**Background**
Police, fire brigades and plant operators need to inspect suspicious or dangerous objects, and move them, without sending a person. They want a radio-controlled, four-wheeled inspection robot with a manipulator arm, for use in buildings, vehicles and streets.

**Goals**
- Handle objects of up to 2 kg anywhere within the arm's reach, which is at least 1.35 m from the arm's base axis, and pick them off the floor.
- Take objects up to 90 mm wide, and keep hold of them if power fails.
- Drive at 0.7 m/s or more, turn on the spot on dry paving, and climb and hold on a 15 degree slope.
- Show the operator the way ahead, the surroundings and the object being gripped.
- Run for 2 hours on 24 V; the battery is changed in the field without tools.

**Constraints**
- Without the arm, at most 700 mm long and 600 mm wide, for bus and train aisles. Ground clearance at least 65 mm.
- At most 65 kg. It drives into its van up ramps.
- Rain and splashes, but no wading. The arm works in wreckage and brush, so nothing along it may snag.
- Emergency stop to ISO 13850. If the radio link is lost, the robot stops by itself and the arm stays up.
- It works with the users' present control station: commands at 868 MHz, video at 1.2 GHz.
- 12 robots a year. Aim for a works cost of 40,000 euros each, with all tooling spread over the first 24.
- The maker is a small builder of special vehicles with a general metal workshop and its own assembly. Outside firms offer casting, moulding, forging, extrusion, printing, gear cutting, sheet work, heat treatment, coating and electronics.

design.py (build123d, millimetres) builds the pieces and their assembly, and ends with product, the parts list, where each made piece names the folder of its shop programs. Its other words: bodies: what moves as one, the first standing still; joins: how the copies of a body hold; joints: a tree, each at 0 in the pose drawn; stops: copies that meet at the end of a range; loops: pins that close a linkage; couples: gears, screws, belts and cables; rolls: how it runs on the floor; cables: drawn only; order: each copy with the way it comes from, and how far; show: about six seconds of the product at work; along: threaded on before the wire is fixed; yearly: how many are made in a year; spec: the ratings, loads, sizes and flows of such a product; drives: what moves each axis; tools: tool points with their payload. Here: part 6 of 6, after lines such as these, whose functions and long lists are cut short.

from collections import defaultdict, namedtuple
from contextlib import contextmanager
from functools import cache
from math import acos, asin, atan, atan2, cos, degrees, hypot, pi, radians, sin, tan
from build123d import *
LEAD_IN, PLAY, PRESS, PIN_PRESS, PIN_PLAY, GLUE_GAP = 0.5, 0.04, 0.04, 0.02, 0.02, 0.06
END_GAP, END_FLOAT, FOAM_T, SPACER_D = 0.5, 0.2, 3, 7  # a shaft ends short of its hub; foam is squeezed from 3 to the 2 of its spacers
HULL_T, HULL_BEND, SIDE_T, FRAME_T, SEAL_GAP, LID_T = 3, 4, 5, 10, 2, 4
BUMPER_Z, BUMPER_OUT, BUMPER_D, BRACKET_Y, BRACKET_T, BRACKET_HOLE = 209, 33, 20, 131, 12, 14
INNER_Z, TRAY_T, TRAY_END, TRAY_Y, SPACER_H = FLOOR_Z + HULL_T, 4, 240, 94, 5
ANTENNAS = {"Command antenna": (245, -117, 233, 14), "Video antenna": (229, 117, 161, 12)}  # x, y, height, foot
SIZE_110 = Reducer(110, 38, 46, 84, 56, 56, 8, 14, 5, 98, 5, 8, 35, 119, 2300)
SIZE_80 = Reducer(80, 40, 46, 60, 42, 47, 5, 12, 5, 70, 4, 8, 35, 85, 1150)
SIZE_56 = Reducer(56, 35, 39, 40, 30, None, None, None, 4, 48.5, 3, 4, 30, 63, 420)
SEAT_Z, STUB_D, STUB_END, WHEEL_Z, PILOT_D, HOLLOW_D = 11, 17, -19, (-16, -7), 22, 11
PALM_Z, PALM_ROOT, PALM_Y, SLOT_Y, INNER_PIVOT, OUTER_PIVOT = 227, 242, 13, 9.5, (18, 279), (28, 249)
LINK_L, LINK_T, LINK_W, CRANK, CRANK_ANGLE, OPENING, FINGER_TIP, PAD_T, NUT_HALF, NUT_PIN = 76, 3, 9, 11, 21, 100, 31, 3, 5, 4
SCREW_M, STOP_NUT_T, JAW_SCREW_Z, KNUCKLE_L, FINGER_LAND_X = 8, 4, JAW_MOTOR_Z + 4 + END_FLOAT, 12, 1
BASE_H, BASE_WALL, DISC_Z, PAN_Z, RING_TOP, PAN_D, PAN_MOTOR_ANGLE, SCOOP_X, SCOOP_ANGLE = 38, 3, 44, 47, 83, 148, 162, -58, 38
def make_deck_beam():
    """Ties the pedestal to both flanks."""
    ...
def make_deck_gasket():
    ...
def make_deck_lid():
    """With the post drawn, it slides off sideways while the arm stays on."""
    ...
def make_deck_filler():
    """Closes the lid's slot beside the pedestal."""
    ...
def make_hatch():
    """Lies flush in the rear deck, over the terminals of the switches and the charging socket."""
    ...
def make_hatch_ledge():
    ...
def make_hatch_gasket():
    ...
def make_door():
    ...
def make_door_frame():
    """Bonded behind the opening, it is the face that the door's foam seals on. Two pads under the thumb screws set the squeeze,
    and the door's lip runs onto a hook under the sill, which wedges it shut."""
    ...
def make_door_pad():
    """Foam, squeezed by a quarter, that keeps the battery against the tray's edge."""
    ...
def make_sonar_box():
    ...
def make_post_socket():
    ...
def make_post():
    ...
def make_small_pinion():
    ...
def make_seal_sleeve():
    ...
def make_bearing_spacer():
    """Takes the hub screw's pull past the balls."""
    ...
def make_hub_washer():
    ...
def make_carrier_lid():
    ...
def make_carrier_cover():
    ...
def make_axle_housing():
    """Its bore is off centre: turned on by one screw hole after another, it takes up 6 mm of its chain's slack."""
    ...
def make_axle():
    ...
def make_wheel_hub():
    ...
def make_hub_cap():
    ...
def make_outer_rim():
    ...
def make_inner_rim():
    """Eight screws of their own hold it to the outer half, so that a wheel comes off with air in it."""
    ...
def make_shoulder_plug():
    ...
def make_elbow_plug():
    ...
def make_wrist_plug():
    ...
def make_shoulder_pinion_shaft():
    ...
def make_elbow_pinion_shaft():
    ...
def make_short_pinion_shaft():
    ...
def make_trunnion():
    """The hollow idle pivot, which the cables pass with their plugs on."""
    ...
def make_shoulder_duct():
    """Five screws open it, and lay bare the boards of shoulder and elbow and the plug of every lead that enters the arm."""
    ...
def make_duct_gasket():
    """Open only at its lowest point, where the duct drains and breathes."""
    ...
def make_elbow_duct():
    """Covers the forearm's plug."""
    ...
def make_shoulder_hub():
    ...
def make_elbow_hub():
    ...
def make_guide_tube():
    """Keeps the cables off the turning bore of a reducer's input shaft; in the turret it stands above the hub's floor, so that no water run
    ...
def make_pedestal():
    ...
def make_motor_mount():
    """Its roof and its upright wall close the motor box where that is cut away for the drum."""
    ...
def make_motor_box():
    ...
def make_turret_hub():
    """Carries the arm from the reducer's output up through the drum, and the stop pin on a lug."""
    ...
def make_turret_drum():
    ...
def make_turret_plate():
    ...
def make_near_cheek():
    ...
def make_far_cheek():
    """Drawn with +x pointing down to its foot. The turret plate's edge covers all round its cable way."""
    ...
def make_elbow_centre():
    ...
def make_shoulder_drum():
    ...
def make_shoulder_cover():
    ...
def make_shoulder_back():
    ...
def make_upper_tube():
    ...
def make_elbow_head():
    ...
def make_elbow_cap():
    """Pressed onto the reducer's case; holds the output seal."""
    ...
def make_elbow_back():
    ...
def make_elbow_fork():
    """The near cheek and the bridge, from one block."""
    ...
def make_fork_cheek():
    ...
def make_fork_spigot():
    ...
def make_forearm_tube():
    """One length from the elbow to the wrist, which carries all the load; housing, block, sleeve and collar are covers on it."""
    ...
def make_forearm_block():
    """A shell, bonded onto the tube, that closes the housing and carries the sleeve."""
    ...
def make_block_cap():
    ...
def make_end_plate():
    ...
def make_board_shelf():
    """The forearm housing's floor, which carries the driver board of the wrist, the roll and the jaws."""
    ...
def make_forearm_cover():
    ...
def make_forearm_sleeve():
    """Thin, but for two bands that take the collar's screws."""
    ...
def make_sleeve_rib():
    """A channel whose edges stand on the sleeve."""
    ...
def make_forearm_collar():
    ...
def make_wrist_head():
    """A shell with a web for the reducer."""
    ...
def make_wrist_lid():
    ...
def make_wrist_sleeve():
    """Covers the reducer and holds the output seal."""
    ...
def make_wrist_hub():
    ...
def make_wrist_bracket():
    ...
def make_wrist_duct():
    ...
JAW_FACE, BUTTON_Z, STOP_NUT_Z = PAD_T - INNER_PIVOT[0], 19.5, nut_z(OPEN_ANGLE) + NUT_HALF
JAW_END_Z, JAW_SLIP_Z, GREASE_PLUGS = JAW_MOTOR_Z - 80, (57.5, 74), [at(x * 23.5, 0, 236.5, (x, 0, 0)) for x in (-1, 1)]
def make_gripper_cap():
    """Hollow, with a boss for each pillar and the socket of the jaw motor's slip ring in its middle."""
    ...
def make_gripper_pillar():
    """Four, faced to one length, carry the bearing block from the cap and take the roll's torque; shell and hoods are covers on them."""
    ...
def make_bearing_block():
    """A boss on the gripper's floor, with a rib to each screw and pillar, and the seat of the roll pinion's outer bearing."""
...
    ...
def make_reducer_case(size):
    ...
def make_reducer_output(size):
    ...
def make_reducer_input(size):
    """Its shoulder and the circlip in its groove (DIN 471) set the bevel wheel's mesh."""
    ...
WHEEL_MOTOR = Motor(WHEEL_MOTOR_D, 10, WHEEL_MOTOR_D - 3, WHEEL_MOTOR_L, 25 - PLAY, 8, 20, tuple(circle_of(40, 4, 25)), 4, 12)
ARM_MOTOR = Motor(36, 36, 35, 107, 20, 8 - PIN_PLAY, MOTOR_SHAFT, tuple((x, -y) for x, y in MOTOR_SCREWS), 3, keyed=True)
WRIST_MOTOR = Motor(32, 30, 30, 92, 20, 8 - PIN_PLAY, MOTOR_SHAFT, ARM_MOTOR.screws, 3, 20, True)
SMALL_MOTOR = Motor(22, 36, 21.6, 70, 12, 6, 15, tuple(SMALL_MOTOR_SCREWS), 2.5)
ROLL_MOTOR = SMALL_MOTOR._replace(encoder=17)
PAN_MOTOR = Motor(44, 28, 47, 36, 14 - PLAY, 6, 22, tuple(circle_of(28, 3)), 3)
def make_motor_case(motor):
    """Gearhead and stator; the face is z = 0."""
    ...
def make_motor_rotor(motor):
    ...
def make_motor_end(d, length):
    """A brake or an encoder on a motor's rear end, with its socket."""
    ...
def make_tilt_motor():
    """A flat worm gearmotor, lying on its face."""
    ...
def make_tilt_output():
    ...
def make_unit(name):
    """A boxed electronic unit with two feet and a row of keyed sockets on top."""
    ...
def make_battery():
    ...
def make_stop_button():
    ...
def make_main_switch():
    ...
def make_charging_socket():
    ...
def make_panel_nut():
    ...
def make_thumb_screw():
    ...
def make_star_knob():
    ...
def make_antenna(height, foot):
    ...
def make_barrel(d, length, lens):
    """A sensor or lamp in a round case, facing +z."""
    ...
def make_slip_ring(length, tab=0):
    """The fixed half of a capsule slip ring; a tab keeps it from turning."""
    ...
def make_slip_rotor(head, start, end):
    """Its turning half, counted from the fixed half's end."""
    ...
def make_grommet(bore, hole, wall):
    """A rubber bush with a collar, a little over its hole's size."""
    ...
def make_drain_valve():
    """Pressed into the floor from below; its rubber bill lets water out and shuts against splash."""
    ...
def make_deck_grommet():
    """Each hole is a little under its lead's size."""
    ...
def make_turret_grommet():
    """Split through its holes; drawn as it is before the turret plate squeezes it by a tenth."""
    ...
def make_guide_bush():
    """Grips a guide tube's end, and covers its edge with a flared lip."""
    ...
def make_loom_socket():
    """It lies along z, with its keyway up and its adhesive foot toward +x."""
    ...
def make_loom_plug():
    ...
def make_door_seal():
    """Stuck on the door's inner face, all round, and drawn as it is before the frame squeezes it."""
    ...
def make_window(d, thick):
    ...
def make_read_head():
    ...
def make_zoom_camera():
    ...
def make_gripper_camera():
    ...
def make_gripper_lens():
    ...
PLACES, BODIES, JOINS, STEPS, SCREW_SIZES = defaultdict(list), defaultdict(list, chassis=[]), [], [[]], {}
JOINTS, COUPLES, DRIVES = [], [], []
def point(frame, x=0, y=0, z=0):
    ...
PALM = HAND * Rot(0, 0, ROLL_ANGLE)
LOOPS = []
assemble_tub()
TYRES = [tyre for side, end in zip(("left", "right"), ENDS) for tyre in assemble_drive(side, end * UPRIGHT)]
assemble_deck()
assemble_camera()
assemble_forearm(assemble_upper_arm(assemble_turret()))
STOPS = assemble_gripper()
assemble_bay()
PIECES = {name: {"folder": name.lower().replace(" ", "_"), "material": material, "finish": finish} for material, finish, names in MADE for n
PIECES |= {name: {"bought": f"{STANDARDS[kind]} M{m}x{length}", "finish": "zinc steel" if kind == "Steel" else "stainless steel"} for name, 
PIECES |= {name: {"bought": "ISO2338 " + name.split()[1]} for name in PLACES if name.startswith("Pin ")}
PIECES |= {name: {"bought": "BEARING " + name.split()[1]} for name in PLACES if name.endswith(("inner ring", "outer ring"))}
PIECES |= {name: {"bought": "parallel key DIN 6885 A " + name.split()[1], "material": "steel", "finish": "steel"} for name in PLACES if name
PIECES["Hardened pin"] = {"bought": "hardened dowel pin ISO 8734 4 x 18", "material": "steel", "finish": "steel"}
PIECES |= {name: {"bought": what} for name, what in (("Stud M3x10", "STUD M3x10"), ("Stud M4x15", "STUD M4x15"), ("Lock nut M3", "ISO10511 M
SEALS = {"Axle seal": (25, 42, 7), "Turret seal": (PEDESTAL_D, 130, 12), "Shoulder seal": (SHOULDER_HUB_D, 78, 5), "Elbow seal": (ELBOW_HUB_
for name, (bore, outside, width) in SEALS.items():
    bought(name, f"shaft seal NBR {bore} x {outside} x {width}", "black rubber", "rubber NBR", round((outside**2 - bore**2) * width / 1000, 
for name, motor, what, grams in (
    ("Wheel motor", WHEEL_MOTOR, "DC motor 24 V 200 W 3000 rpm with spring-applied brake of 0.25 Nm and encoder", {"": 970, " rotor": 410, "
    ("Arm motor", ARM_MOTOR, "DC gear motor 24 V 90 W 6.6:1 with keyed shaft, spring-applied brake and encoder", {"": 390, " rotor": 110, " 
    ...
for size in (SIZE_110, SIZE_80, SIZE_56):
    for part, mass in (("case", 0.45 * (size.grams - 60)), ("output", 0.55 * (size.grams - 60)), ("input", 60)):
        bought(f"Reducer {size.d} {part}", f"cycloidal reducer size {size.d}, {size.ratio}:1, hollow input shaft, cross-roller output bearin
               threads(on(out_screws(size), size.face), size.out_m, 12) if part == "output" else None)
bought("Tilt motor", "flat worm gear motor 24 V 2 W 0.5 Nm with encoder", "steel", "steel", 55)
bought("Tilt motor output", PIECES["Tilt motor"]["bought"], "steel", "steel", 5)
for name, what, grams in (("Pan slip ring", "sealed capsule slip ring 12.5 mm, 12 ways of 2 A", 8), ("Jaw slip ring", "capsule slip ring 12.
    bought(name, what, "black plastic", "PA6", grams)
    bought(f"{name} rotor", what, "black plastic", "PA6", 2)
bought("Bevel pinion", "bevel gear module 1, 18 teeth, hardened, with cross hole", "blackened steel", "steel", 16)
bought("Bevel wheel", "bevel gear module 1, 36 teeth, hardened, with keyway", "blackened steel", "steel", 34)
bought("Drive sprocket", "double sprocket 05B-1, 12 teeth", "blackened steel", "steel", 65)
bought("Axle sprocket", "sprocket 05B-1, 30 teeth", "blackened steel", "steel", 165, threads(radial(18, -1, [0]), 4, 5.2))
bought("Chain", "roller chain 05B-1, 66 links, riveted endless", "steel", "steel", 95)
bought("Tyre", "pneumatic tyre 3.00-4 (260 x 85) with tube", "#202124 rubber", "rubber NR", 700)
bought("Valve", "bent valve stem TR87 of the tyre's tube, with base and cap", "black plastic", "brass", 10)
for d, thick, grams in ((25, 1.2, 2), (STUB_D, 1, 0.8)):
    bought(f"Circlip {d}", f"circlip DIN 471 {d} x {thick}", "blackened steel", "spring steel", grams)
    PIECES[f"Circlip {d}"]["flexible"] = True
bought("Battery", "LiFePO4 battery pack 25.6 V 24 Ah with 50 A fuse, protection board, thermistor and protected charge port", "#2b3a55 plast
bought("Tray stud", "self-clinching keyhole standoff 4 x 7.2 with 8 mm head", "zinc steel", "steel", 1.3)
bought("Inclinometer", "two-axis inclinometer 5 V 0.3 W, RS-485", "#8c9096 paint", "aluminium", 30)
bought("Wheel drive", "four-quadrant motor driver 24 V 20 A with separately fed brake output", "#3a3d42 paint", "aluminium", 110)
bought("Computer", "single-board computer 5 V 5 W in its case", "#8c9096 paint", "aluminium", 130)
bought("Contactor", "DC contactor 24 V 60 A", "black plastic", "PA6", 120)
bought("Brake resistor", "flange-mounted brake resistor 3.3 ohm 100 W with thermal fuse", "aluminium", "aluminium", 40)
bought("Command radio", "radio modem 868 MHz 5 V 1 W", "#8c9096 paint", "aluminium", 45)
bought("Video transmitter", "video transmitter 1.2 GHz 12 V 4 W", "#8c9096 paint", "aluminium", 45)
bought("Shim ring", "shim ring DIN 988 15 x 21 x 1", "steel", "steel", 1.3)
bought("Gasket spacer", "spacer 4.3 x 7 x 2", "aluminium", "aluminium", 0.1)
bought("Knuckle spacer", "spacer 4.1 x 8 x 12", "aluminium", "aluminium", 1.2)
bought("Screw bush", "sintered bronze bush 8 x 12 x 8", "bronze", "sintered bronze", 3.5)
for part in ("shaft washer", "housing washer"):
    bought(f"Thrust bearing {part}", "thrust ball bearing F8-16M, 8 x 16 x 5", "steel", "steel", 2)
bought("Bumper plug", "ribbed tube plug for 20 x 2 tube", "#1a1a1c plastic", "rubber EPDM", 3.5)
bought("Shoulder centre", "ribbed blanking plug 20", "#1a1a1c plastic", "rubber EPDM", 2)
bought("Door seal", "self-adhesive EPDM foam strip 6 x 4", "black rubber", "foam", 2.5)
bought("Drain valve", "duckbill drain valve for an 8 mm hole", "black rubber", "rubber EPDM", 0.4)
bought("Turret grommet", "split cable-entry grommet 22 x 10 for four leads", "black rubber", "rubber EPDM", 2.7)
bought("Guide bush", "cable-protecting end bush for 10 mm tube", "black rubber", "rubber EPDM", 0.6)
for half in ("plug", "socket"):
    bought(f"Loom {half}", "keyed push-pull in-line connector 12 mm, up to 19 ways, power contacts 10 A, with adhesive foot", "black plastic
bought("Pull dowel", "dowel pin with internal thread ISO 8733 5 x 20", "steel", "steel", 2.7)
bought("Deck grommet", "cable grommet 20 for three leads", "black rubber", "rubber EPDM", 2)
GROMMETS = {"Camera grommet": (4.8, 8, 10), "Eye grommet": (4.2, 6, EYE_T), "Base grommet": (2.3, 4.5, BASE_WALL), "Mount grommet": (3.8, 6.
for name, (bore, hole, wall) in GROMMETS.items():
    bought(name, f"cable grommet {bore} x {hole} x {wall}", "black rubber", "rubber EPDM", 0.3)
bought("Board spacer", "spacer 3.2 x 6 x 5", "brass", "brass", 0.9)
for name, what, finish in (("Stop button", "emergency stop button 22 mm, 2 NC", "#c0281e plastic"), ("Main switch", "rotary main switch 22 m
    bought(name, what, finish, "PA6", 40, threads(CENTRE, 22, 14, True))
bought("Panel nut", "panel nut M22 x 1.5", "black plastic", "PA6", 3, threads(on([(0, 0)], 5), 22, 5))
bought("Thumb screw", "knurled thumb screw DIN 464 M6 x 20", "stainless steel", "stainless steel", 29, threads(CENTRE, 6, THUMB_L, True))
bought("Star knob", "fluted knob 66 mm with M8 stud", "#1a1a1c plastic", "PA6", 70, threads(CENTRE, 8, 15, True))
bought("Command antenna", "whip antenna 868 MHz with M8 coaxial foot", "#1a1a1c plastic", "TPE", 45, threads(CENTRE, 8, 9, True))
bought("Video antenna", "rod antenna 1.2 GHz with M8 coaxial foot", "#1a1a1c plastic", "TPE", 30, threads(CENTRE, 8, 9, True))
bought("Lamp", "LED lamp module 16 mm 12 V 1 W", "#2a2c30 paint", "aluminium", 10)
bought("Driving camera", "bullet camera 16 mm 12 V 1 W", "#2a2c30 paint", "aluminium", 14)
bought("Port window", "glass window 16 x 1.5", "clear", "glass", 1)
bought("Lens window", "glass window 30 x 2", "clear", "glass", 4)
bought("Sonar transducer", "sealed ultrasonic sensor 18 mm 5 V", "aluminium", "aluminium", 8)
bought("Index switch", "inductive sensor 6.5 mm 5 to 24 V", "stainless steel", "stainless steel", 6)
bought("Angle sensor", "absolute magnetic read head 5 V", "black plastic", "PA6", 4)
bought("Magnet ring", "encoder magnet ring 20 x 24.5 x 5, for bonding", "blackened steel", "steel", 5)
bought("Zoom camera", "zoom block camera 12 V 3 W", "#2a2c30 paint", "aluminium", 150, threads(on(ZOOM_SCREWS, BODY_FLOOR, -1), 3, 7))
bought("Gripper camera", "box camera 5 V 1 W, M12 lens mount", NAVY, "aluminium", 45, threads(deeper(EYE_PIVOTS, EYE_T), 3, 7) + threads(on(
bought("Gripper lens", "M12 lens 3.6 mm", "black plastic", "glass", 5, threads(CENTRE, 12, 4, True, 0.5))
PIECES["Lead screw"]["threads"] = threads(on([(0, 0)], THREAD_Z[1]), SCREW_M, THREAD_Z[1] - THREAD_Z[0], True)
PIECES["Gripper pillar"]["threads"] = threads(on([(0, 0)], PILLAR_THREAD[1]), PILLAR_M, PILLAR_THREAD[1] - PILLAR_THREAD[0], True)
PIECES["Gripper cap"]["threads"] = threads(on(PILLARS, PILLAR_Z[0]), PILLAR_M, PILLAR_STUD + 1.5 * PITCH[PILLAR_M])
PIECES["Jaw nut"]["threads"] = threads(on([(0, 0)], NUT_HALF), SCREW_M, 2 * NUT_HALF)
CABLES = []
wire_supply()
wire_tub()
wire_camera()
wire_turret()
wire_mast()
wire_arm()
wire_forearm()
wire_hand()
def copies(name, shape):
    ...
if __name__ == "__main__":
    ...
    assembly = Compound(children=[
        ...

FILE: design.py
        *copies("Carrier lid", make_carrier_lid()),  # Carrier lid
        *copies("Axle housing", make_axle_housing()),  # Axle housing
        *copies("Bearing spacer", make_bearing_spacer()),  # Bearing spacer
        *copies("Axle", make_axle()),  # Axle
        *copies("Carrier cover", make_carrier_cover()),  # Carrier cover
        *copies("Seal sleeve", make_seal_sleeve()),  # Seal sleeve
        *copies("Wheel hub", make_wheel_hub()),  # Wheel hub
        *copies("Hub washer", make_hub_washer()),  # Hub washer
        *copies("Hub cap", make_hub_cap()),  # Hub cap
        *copies("Inner rim", make_inner_rim()),  # Inner rim
        *copies("Outer rim", make_outer_rim()),  # Outer rim
        *copies("Sonar box", make_sonar_box()),  # Sonar box
        *copies("Post socket", make_post_socket()),  # Post socket
        *copies("Post", make_post()),  # Post
        *copies("Deck beam", make_deck_beam()),  # Deck beam
        *copies("Deck gasket", make_deck_gasket()),  # Deck gasket
        *copies("Deck lid", make_deck_lid()),  # Deck lid
        *copies("Hatch ledge", make_hatch_ledge()),  # Hatch ledge
        *copies("Deck filler", make_deck_filler()),  # Deck filler
        *copies("Hatch gasket", make_hatch_gasket()),  # Hatch gasket
        *copies("Hatch", make_hatch()),  # Hatch
        *copies("Camera base", make_camera_base()),  # Camera base
        *copies("Pan disc", make_pan_disc()),  # Pan disc
        *copies("Small pinion", make_small_pinion()),  # Small pinion
        *copies("Roll pinion", make_roll_pinion()),  # Roll pinion
        *copies("Pan gear", make_pan_gear()),  # Pan gear
        *copies("Camera ring", make_camera_ring()),  # Camera ring
        *copies("Camera cheek", make_camera_cheek()),  # Camera cheek
        *copies("Camera body", make_camera_body()),  # Camera body
        *copies("Lens bezel", make_lens_bezel()),  # Lens bezel
        *copies("Tilt pivot", make_tilt_pivot()),  # Tilt pivot
        *copies("Camera lid", make_camera_lid()),  # Camera lid
        *copies("Cheek cover", make_cheek_cover()),  # Cheek cover
        *copies("Pedestal", make_pedestal()),  # Pedestal
        *copies("Motor mount", make_motor_mount()),  # Motor mount
        *copies("Short pinion shaft", make_short_pinion_shaft()),  # Short pinion shaft
        *copies("Motor box", make_motor_box()),  # Motor box
        *copies("Turret hub", make_turret_hub()),  # Turret hub
        *copies("Guide tube", make_guide_tube()),  # Guide tube
        *copies("Turret drum", make_turret_drum()),  # Turret drum
        *copies("Turret plate", make_turret_plate()),  # Turret plate
        *copies("Far cheek", make_far_cheek()),  # Far cheek
        *copies("Shoulder drum", make_shoulder_drum()),  # Shoulder drum
        *copies("Shoulder plug", make_shoulder_plug()),  # Shoulder plug
        *copies("Shoulder pinion shaft", make_shoulder_pinion_shaft()),  # Shoulder pinion shaft
        *copies("Shoulder hub", make_shoulder_hub()),  # Shoulder hub
        *copies("Shoulder cover", make_shoulder_cover()),  # Shoulder cover
        *copies("Shoulder back", make_shoulder_back()),  # Shoulder back
        *copies("Near cheek", make_near_cheek()),  # Near cheek
        *copies("Trunnion", make_trunnion()),  # Trunnion
        *copies("Shoulder duct", make_shoulder_duct()),  # Shoulder duct
        *copies("Duct gasket", make_duct_gasket()),  # Duct gasket
        *copies("Upper tube", make_upper_tube()),  # Upper tube
        *copies("Elbow head", make_elbow_head()),  # Elbow head
        *copies("Elbow plug", make_elbow_plug()),  # Elbow plug
        *copies("Elbow pinion shaft", make_elbow_pinion_shaft()),  # Elbow pinion shaft
        *copies("Elbow hub", make_elbow_hub()),  # Elbow hub
        *copies("Elbow cap", make_elbow_cap()),  # Elbow cap
        *copies("Elbow back", make_elbow_back()),  # Elbow back
        *copies("Elbow fork", make_elbow_fork()),  # Elbow fork
        *copies("Fork spigot", make_fork_spigot()),  # Fork spigot
        *copies("Forearm tube", make_forearm_tube()),  # Forearm tube
        *copies("End plate", make_end_plate()),  # End plate
        *copies("Forearm block", make_forearm_block()),  # Forearm block
        *copies("Block cap", make_block_cap()),  # Block cap
        *copies("Board shelf", make_board_shelf()),  # Board shelf
        *copies("Forearm cover", make_forearm_cover()),  # Forearm cover
        *copies("Forearm sleeve", make_forearm_sleeve()),  # Forearm sleeve
        *copies("Sleeve rib", make_sleeve_rib()),  # Sleeve rib
        *copies("Forearm collar", make_forearm_collar()),  # Forearm collar
        *copies("Wrist head", make_wrist_head()),  # Wrist head
        *copies("Wrist plug", make_wrist_plug()),  # Wrist plug
        *copies("Wrist sleeve", make_wrist_sleeve()),  # Wrist sleeve
        *copies("Wrist lid", make_wrist_lid()),  # Wrist lid
        *copies("Elbow centre", make_elbow_centre()),  # Elbow centre
        *copies("Fork cheek", make_fork_cheek()),  # Fork cheek
        *copies("Elbow duct", make_elbow_duct()),  # Elbow duct
        *copies("Wrist hub", make_wrist_hub()),  # Wrist hub
        *copies("Wrist bracket", make_wrist_bracket()),  # Wrist bracket
        *copies("Gripper cap", make_gripper_cap()),  # Gripper cap
        *copies("Wrist duct", make_wrist_duct()),  # Wrist duct
        *copies("Gripper pillar", make_gripper_pillar()),  # Gripper pillar
        *copies("Gripper shell", make_gripper_shell()),  # Gripper shell
        *copies("Bearing block", make_bearing_block()),  # Bearing block
        *copies("Spindle", make_spindle()),  # Spindle

        *copies("Roll gear", make_roll_gear()),  # Roll gear
        *copies("Lead screw", make_lead_screw()),  # Lead screw
        *copies("Roll motor seat", make_roll_motor_seat()),  # Roll motor seat
        *copies("Upper hood", make_upper_hood()),  # Upper hood
        *copies("Lower hood", make_lower_hood()),  # Lower hood
        *copies("Palm", make_palm()),  # Palm
        *copies("Jaw nut", make_jaw_nut()),  # Jaw nut
        *copies("Inner link", make_inner_link()),  # Inner link
        *copies("Finger", make_finger()),  # Finger
        *copies("Finger button", make_finger_button()),  # Finger button
        *copies("Grip pad", make_grip_pad()),  # Grip pad
        *copies("Outer link", make_outer_link()),  # Outer link
        *copies("Eye bracket", make_eye_bracket()),  # Eye bracket
        *copies("Eye hood", make_eye_hood()),  # Eye hood
        *copies("Door", make_door()),  # Door
        *copies("Door frame", make_door_frame()),  # Door frame
        *copies("Door pad", make_door_pad()),  # Door pad
        *copies("Stud M3x10", make_stud(3, 10)),  # Stud M3x10
        *copies("Stud M4x15", make_stud(4, 15)),  # Stud M4x15
        *copies("Tray stud", make_tray_stud()),  # Tray stud
        *copies("Bumper plug", make_ribbed_plug(BUMPER_D, 3, BUMPER_D - 4, 12)),  # Bumper plug
        *copies("Port window", make_window(16, 1.5)),  # Port window
        *copies("Lamp", make_barrel(16, 22, 12)),  # Lamp
        *copies("Driving camera", make_barrel(16, 28, 8)),  # Driving camera
        *copies("Lock nut M3", make_nut(3, 5.5, 2.4, 1.6)),  # Lock nut M3
        *copies("Lock nut M4", make_nut(4, 7, 3.2, 1.8)),  # Lock nut M4
        *copies("Wheel drive", make_unit("Wheel drive")),  # Wheel drive
        *copies("Computer", make_unit("Computer")),  # Computer
        *copies("Contactor", make_unit("Contactor")),  # Contactor
        *copies("Brake resistor", make_unit("Brake resistor")),  # Brake resistor
        *copies("Command radio", make_unit("Command radio")),  # Command radio
        *copies("Video transmitter", make_unit("Video transmitter")),  # Video transmitter
        *copies("Inclinometer", make_unit("Inclinometer")),  # Inclinometer
        *copies("Board spacer", make_ring(3.2, 6, SPACER_H)),  # Board spacer
        *copies("Main switch", make_main_switch()),  # Main switch
        *copies("Panel nut", make_panel_nut()),  # Panel nut
        *copies("Stop button", make_stop_button()),  # Stop button
        *copies("Charging socket", make_charging_socket()),  # Charging socket
        *copies("Wheel motor", make_motor_case(WHEEL_MOTOR)),  # Wheel motor
        *copies("Wheel motor rotor", make_motor_rotor(WHEEL_MOTOR)),  # Wheel motor rotor
        *copies("Wheel motor brake", make_motor_end(54, 26)),  # Wheel motor brake
        *copies("Wheel motor encoder", make_motor_end(44, WHEEL_MOTOR.encoder)),  # Wheel motor encoder
        *copies("Bearing 6002 outer ring", make_bearing("6002", "outer")),  # Bearing 6002 outer ring
        *copies("Bearing 6002 inner ring", make_bearing("6002", "inner")),  # Bearing 6002 inner ring
        *copies("Bearing 6000 outer ring", make_bearing("6000", "outer")),  # Bearing 6000 outer ring
        *copies("Bearing 6000 inner ring", make_bearing("6000", "inner")),  # Bearing 6000 inner ring
        *copies("Shim ring", make_ring(15.1, 21, 1)),  # Shim ring
        *copies("Drive sprocket", make_drive_sprocket()),  # Drive sprocket
        *copies("Bearing 6004 outer ring", make_bearing("6004", "outer")),  # Bearing 6004 outer ring
        *copies("Bearing 6004 inner ring", make_bearing("6004", "inner")),  # Bearing 6004 inner ring
        *copies("Axle seal", make_seal(*SEALS["Axle seal"])),  # Axle seal
        *copies("Axle sprocket", make_axle_sprocket()),  # Axle sprocket
        *copies("Chain", make_chain()),  # Chain
        *copies("Tyre", make_tyre()),  # Tyre
        *copies("Valve", make_valve()),  # Valve
        *copies("Sonar grommet", make_grommet(*GROMMETS["Sonar grommet"])),  # Sonar grommet
        *copies("Sonar transducer", make_barrel(18 - GLUE_GAP, 14, 14)),  # Sonar transducer
        *copies("Star knob", make_star_knob()),  # Star knob
        *copies("Gasket spacer", make_ring(4.3, SPACER_D, SEAL_GAP)),  # Gasket spacer
        *copies("Deck grommet", make_deck_grommet()),  # Deck grommet
        *copies("Command antenna", make_antenna(*ANTENNAS["Command antenna"][2:])),  # Command antenna
        *copies("Thin nut M8", make_nut(8, 13, STOP_NUT_T)),  # Thin nut M8
        *copies("Video antenna", make_antenna(*ANTENNAS["Video antenna"][2:])),  # Video antenna
        *copies("Base grommet", make_grommet(*GROMMETS["Base grommet"])),  # Base grommet
        *copies("Pan motor", make_motor_case(PAN_MOTOR)),  # Pan motor
        *copies("Pan motor rotor", make_motor_rotor(PAN_MOTOR)),  # Pan motor rotor
        *copies("Bearing 6805 outer ring", make_bearing("6805", "outer")),  # Bearing 6805 outer ring
        *copies("Bearing 6805 inner ring", make_bearing("6805", "inner")),  # Bearing 6805 inner ring
        *copies("Circlip 25", make_circlip(23.9, 29.5, 1.2)),  # Circlip 25
        *copies("Bearing 6801 outer ring", make_bearing("6801", "outer")),  # Bearing 6801 outer ring
        *copies("Bearing 6801 inner ring", make_bearing("6801", "inner")),  # Bearing 6801 inner ring
        *copies("Pan slip ring", make_slip_ring(PAN_SLIP_Z[1] - PAN_SLIP_Z[0])),  # Pan slip ring
        *copies("Pan slip ring rotor", make_slip_rotor(SLIP_NECK, 1, RING_TOP + 2 - PAN_SLIP_Z[1])),  # Pan slip ring rotor
        *copies("Camera grommet", make_grommet(*GROMMETS["Camera grommet"])),  # Camera grommet
        *copies("Zoom camera", make_zoom_camera()),  # Zoom camera
        *copies("Lens window", make_window(30, 2)),  # Lens window
        *copies("Tilt motor", make_tilt_motor()),  # Tilt motor
        *copies("Tilt motor output", make_tilt_output()),  # Tilt motor output
        *copies("Index switch", make_barrel(6.5 - GLUE_GAP, 30, 5)),  # Index switch
        *copies("Reducer 80 case", make_reducer_case(SIZE_80)),  # Reducer 80 case
        *copies("Reducer 80 output", make_reducer_output(SIZE_80)),  # Reducer 80 output
        *copies("Reducer 80 input", make_reducer_input(SIZE_80)),  # Reducer 80 input
        *copies("Bevel wheel", make_bevel_wheel()),  # Bevel wheel
        *copies("Circlip 17", make_circlip(STUB_D - 0.8, 20.5, 1)),  # Circlip 17
        *copies("Arm motor", make_motor_case(ARM_MOTOR)),  # Arm motor
        *copies("Arm motor rotor", make_motor_rotor(ARM_MOTOR)),  # Arm motor rotor
        *copies("Arm motor brake", make_motor_end(32, 20)),  # Arm motor brake
        *copies("Arm motor encoder", make_motor_end(30, ARM_MOTOR.encoder)),  # Arm motor encoder
        *copies("Bearing 688 outer ring", make_bearing("688", "outer")),  # Bearing 688 outer ring
        *copies("Bearing 688 inner ring", make_bearing("688", "inner")),  # Bearing 688 inner ring
        *copies("Bearing 686 outer ring", make_bearing("686", "outer")),  # Bearing 686 outer ring
        *copies("Bearing 686 inner ring", make_bearing("686", "inner")),  # Bearing 686 inner ring
        *copies("Bevel pinion", make_bevel_pinion()),  # Bevel pinion
        *copies("Mount grommet", make_grommet(*GROMMETS["Mount grommet"])),  # Mount grommet
        *copies("Turret seal", make_seal(*SEALS["Turret seal"])),  # Turret seal
        *copies("Pull dowel", make_pull_dowel()),  # Pull dowel
        *copies("Loom socket", make_loom_socket()),  # Loom socket
        *copies("Loom plug", make_loom_plug()),  # Loom plug
        *copies("Guide bush", make_guide_bush()),  # Guide bush
        *copies("Turret grommet", make_turret_grommet()),  # Turret grommet
        *copies("Reducer 110 case", make_reducer_case(SIZE_110)),  # Reducer 110 case
        *copies("Reducer 110 output", make_reducer_output(SIZE_110)),  # Reducer 110 output
        *copies("Reducer 110 input", make_reducer_input(SIZE_110)),  # Reducer 110 input
        *copies("Shoulder seal", make_seal(*SEALS["Shoulder seal"])),  # Shoulder seal
        *copies("Angle sensor", make_read_head()),  # Angle sensor
        *copies("Shoulder centre", make_ribbed_plug(22, 1, 20, 5, dimple=6)),  # Shoulder centre
        *copies("Magnet ring", make_ring(20 + GLUE_GAP, 24.5, 5)),  # Magnet ring
        *copies("Elbow seal", make_seal(*SEALS["Elbow seal"])),  # Elbow seal
        *copies("Tube grommet", make_grommet(*GROMMETS["Tube grommet"])),  # Tube grommet
        *copies("Reducer 56 case", make_reducer_case(SIZE_56)),  # Reducer 56 case
        *copies("Reducer 56 output", make_reducer_output(SIZE_56)),  # Reducer 56 output
        *copies("Reducer 56 input", make_reducer_input(SIZE_56)),  # Reducer 56 input
        *copies("Wrist motor", make_motor_case(WRIST_MOTOR)),  # Wrist motor
        *copies("Wrist motor rotor", make_motor_rotor(WRIST_MOTOR)),  # Wrist motor rotor
        *copies("Wrist motor brake", make_motor_end(29, 20)),  # Wrist motor brake
        *copies("Wrist motor encoder", make_motor_end(27, WRIST_MOTOR.encoder)),  # Wrist motor encoder
        *copies("Wrist seal", make_seal(*SEALS["Wrist seal"])),  # Wrist seal
        *copies("Spindle seal", make_seal(*SEALS["Spindle seal"])),  # Spindle seal
        *copies("Screw bush", make_ring(SCREW_M + PLAY, 12, 8)),  # Screw bush
        *copies("Thrust bearing shaft washer", make_ring(8, 15.8, 2.5)),  # Thrust bearing shaft washer
        *copies("Thrust bearing housing washer", make_ring(8.2, 16, 2.5)),  # Thrust bearing housing washer
        *copies("Jaw motor", make_motor_case(SMALL_MOTOR)),  # Jaw motor
        *copies("Jaw motor rotor", make_motor_rotor(SMALL_MOTOR)),  # Jaw motor rotor
        *copies("Jaw motor encoder", make_motor_end(21, SMALL_MOTOR.encoder)),  # Jaw motor encoder
        *copies("Jaw slip ring", make_slip_ring(JAW_SLIP_Z[1] - JAW_SLIP_Z[0], 2)),  # Jaw slip ring
        *copies("Jaw slip ring rotor", make_slip_rotor(9, JAW_END_Z - JAW_SLIP_Z[1] - 1.5, JAW_END_Z - JAW_SLIP_Z[1])),  # Jaw slip ring rotor
        *copies("Roll motor", make_motor_case(ROLL_MOTOR)),  # Roll motor
        *copies("Roll motor rotor", make_motor_rotor(ROLL_MOTOR)),  # Roll motor rotor
        *copies("Roll motor encoder", make_motor_end(21, ROLL_MOTOR.encoder)),  # Roll motor encoder
        *copies("Hardened pin", make_pin(NUT_PIN, 18)),  # Hardened pin
        *copies("Knuckle spacer", make_ring(4.1, 8, KNUCKLE_L)),  # Knuckle spacer
        *copies("Gripper camera", make_gripper_camera()),  # Gripper camera
        *copies("Gripper lens", make_gripper_lens()),  # Gripper lens
        *copies("Eye grommet", make_grommet(*GROMMETS["Eye grommet"])),  # Eye grommet
        *copies("Battery", make_battery()),  # Battery
        *copies("Door seal", make_door_seal()),  # Door seal
        *copies("Drain valve", make_drain_valve()),  # Drain valve
        *copies("Thumb screw", make_thumb_screw()),  # Thumb screw
        *copies("Key 3x8", make_key(3, 8)),  # Key 3x8
        *copies("Key 4x8", make_key(4, 8)),  # Key 4x8
        *copies("Key 4x12", make_key(4, 12)),  # Key 4x12
        *copies("Key 5x10", make_key(5, 10)),  # Key 5x10
        *copies("Key 5x16", make_key(5, 16)),  # Key 5x16
        *copies("Key 6x14", make_key(6, 14)),  # Key 6x14
        *copies("Key 6x20", make_key(6, 20)),  # Key 6x20
        *copies("Pin 3x8", make_pin(3, 8)),  # Pin 3x8
        *copies("Pin 3x14", make_pin(3, 14)),  # Pin 3x14
        *copies("Pin 4x12", make_pin(4, 12)),  # Pin 4x12
        *copies("Pin 4x16", make_pin(4, 16)),  # Pin 4x16
        *copies("Pin 4x26", make_pin(4, 26)),  # Pin 4x26
        *copies("Pin 4x32", make_pin(4, 32)),  # Pin 4x32
        *copies("Pin 5x12", make_pin(5, 12)),  # Pin 5x12
        *copies("Pin 5x16", make_pin(5, 16)),  # Pin 5x16
        *copies("Pin 5x30", make_pin(5, 30)),  # Pin 5x30
        *copies("Pin 6x14", make_pin(6, 14)),  # Pin 6x14
        *copies("Pin 8x14", make_pin(8, 14)),  # Pin 8x14
        *copies("Button screw M2.5x4", make_screw("Button", 2.5, 4)),  # Button screw M2.5x4
        *copies("Button screw M2.5x18", make_screw("Button", 2.5, 18)),  # Button screw M2.5x18
        *copies("Button screw M3x4", make_screw("Button", 3, 4)),  # Button screw M3x4
        *copies("Button screw M3x5", make_screw("Button", 3, 5)),  # Button screw M3x5
        *copies("Button screw M3x6", make_screw("Button", 3, 6)),  # Button screw M3x6
        *copies("Button screw M3x8", make_screw("Button", 3, 8)),  # Button screw M3x8
        *copies("Button screw M4x6", make_screw("Button", 4, 6)),  # Button screw M4x6
        *copies("Button screw M4x8", make_screw("Button", 4, 8)),  # Button screw M4x8
        *copies("Button screw M5x12", make_screw("Button", 5, 12)),  # Button screw M5x12
        *copies("Cap screw M2.5x6", make_screw("Cap", 2.5, 6)),  # Cap screw M2.5x6
        *copies("Cap screw M2.5x8", make_screw("Cap", 2.5, 8)),  # Cap screw M2.5x8
        *copies("Cap screw M3x6", make_screw("Cap", 3, 6)),  # Cap screw M3x6
        *copies("Cap screw M3x8", make_screw("Cap", 3, 8)),  # Cap screw M3x8
        *copies("Cap screw M3x10", make_screw("Cap", 3, 10)),  # Cap screw M3x10
        *copies("Cap screw M3x12", make_screw("Cap", 3, 12)),  # Cap screw M3x12
        *copies("Cap screw M3x14", make_screw("Cap", 3, 14)),  # Cap screw M3x14
        *copies("Cap screw M3x16", make_screw("Cap", 3, 16)),  # Cap screw M3x16
        *copies("Cap screw M3x20", make_screw("Cap", 3, 20)),  # Cap screw M3x20
        *copies("Cap screw M3x25", make_screw("Cap", 3, 25)),  # Cap screw M3x25
        *copies("Cap screw M3x30", make_screw("Cap", 3, 30)),  # Cap screw M3x30
        *copies("Cap screw M3x45", make_screw("Cap", 3, 45)),  # Cap screw M3x45
        *copies("Cap screw M4x10", make_screw("Cap", 4, 10)),  # Cap screw M4x10
        *copies("Cap screw M4x12", make_screw("Cap", 4, 12)),  # Cap screw M4x12
        *copies("Cap screw M4x14", make_screw("Cap", 4, 14)),  # Cap screw M4x14
        *copies("Cap screw M4x16", make_screw("Cap", 4, 16)),  # Cap screw M4x16
        *copies("Cap screw M4x20", make_screw("Cap", 4, 20)),  # Cap screw M4x20
        *copies("Cap screw M4x35", make_screw("Cap", 4, 35)),  # Cap screw M4x35
        *copies("Cap screw M4x40", make_screw("Cap", 4, 40)),  # Cap screw M4x40
        *copies("Cap screw M4x50", make_screw("Cap", 4, 50)),  # Cap screw M4x50
        *copies("Cap screw M5x12", make_screw("Cap", 5, 12)),  # Cap screw M5x12
        *copies("Cap screw M5x14", make_screw("Cap", 5, 14)),  # Cap screw M5x14
        *copies("Cap screw M5x30", make_screw("Cap", 5, 30)),  # Cap screw M5x30
        *copies("Cap screw M5x35", make_screw("Cap", 5, 35)),  # Cap screw M5x35
        *copies("Cap screw M6x6", make_screw("Cap", 6, 6)),  # Cap screw M6x6
        *copies("Cap screw M6x16", make_screw("Cap", 6, 16)),  # Cap screw M6x16
        *copies("Cap screw M6x20", make_screw("Cap", 6, 20)),  # Cap screw M6x20
        *copies("Cap screw M6x25", make_screw("Cap", 6, 25)),  # Cap screw M6x25
        *copies("Countersunk screw M3x8", make_screw("Countersunk", 3, 8)),  # Countersunk screw M3x8
        *copies("Countersunk screw M3x10", make_screw("Countersunk", 3, 10)),  # Countersunk screw M3x10
        *copies("Countersunk screw M3x12", make_screw("Countersunk", 3, 12)),  # Countersunk screw M3x12
        *copies("Countersunk screw M3x16", make_screw("Countersunk", 3, 16)),  # Countersunk screw M3x16
        *copies("Countersunk screw M3x25", make_screw("Countersunk", 3, 25)),  # Countersunk screw M3x25
        *copies("Countersunk screw M3x35", make_screw("Countersunk", 3, 35)),  # Countersunk screw M3x35
        *copies("Countersunk screw M4x10", make_screw("Countersunk", 4, 10)),  # Countersunk screw M4x10
        *copies("Countersunk screw M4x12", make_screw("Countersunk", 4, 12)),  # Countersunk screw M4x12
        *copies("Countersunk screw M4x16", make_screw("Countersunk", 4, 16)),  # Countersunk screw M4x16
        *copies("Countersunk screw M5x12", make_screw("Countersunk", 5, 12)),  # Countersunk screw M5x12
        *copies("Countersunk screw M6x16", make_screw("Countersunk", 6, 16)),  # Countersunk screw M6x16
        *copies("Set screw M3x3", make_screw("Set", 3, 3)),  # Set screw M3x3
        *copies("Set screw M3x4", make_screw("Set", 3, 4)),  # Set screw M3x4
        *copies("Set screw M3x6", make_screw("Set", 3, 6)),  # Set screw M3x6
        *copies("Set screw M4x4", make_screw("Set", 4, 4)),  # Set screw M4x4
        *copies("Set screw M4x5", make_screw("Set", 4, 5)),  # Set screw M4x5
        *copies("Set screw M5x5", make_screw("Set", 5, 5)),  # Set screw M5x5
        *copies("Set screw M5x6", make_screw("Set", 5, 6)),  # Set screw M5x6
        *copies("Steel screw M5x12", make_screw("Steel", 5, 12)),  # Steel screw M5x12
        *copies("Steel screw M5x16", make_screw("Steel", 5, 16)),  # Steel screw M5x16
        *copies("Steel screw M5x18", make_screw("Steel", 5, 18)),  # Steel screw M5x18
        *copies("Steel screw M5x20", make_screw("Steel", 5, 20)),  # Steel screw M5x20
    ])

JAWS_WIDE = next(joint["range"][0] for joint in JOINTS if joint["name"] == "jaws")
product = {
    "name": "Four-wheeled inspection robot with a five-joint arm",
    "yearly": 12,
    "pieces": PIECES,
    "bodies": dict(BODIES),
    # Screws are set with threadlocker, hubs under a set screw with retaining compound, and metal joints that keep water out with sealant; none of it is listed
    # The pressed seats of bearings, bushes and seals are drawn at their nominal size, and their grip lies in the tolerance (k5, N7)
    "joins": JOINS,
    "joints": JOINTS,
    "stops": STOPS,
    "loops": LOOPS,
    "couples": COUPLES,
    "rolls": {"along": [-1, 0, 0], "wheels": TYRES},
    "drives": DRIVES,
    # Tipping limits the load before any drive does: stretched level, the mass centre lies 68 mm inside the front axle or 62 inside the rear one, and 2 kg there leave 25 or 20
    # So the controller allows 2 kg anywhere on level ground. On a slope it keeps to a load chart of 2 kg to 1 m from the turret, and 1 kg beyond, and the inclinometer shortens both
    # It judges what it holds by the shoulder's current as it lifts, takes it for 2 kg until then, and drives only with the arm folded (it then bears 0.5 g)
    "tools": [{"on": "Palm-1", "at": point(PALM, z=INNER_PIVOT[1] + LINK_L + BUTTON_Z), "payload_kg": 2}],
    "cables": CABLES,
    "order": STEPS[0],
    "show": [
        {"move": {"roll": 300, "camera pan": 40, "camera tilt": -15}, "seconds": 1.2},
        {"move": {"turret": 50, "jaws": JAWS_WIDE, "camera pan": 0}, "seconds": 1},
        {"move": {"shoulder": 62, "elbow": -22, "wrist": 40, "gripper roll": 80, "camera tilt": -35}, "seconds": 1.3},
        {"move": {"jaws": 0}, "seconds": 0.6},
        {"move": {"shoulder": 10, "elbow": -45, "wrist": 0, "gripper roll": 0, "camera tilt": 20}, "seconds": 1},
        {"move": {"turret": -60, "roll": 0, "camera pan": -60}, "seconds": 1.2},
    ],
    "spec": {"grams": 57000, "volts": 24, "run_hours": 2},
}
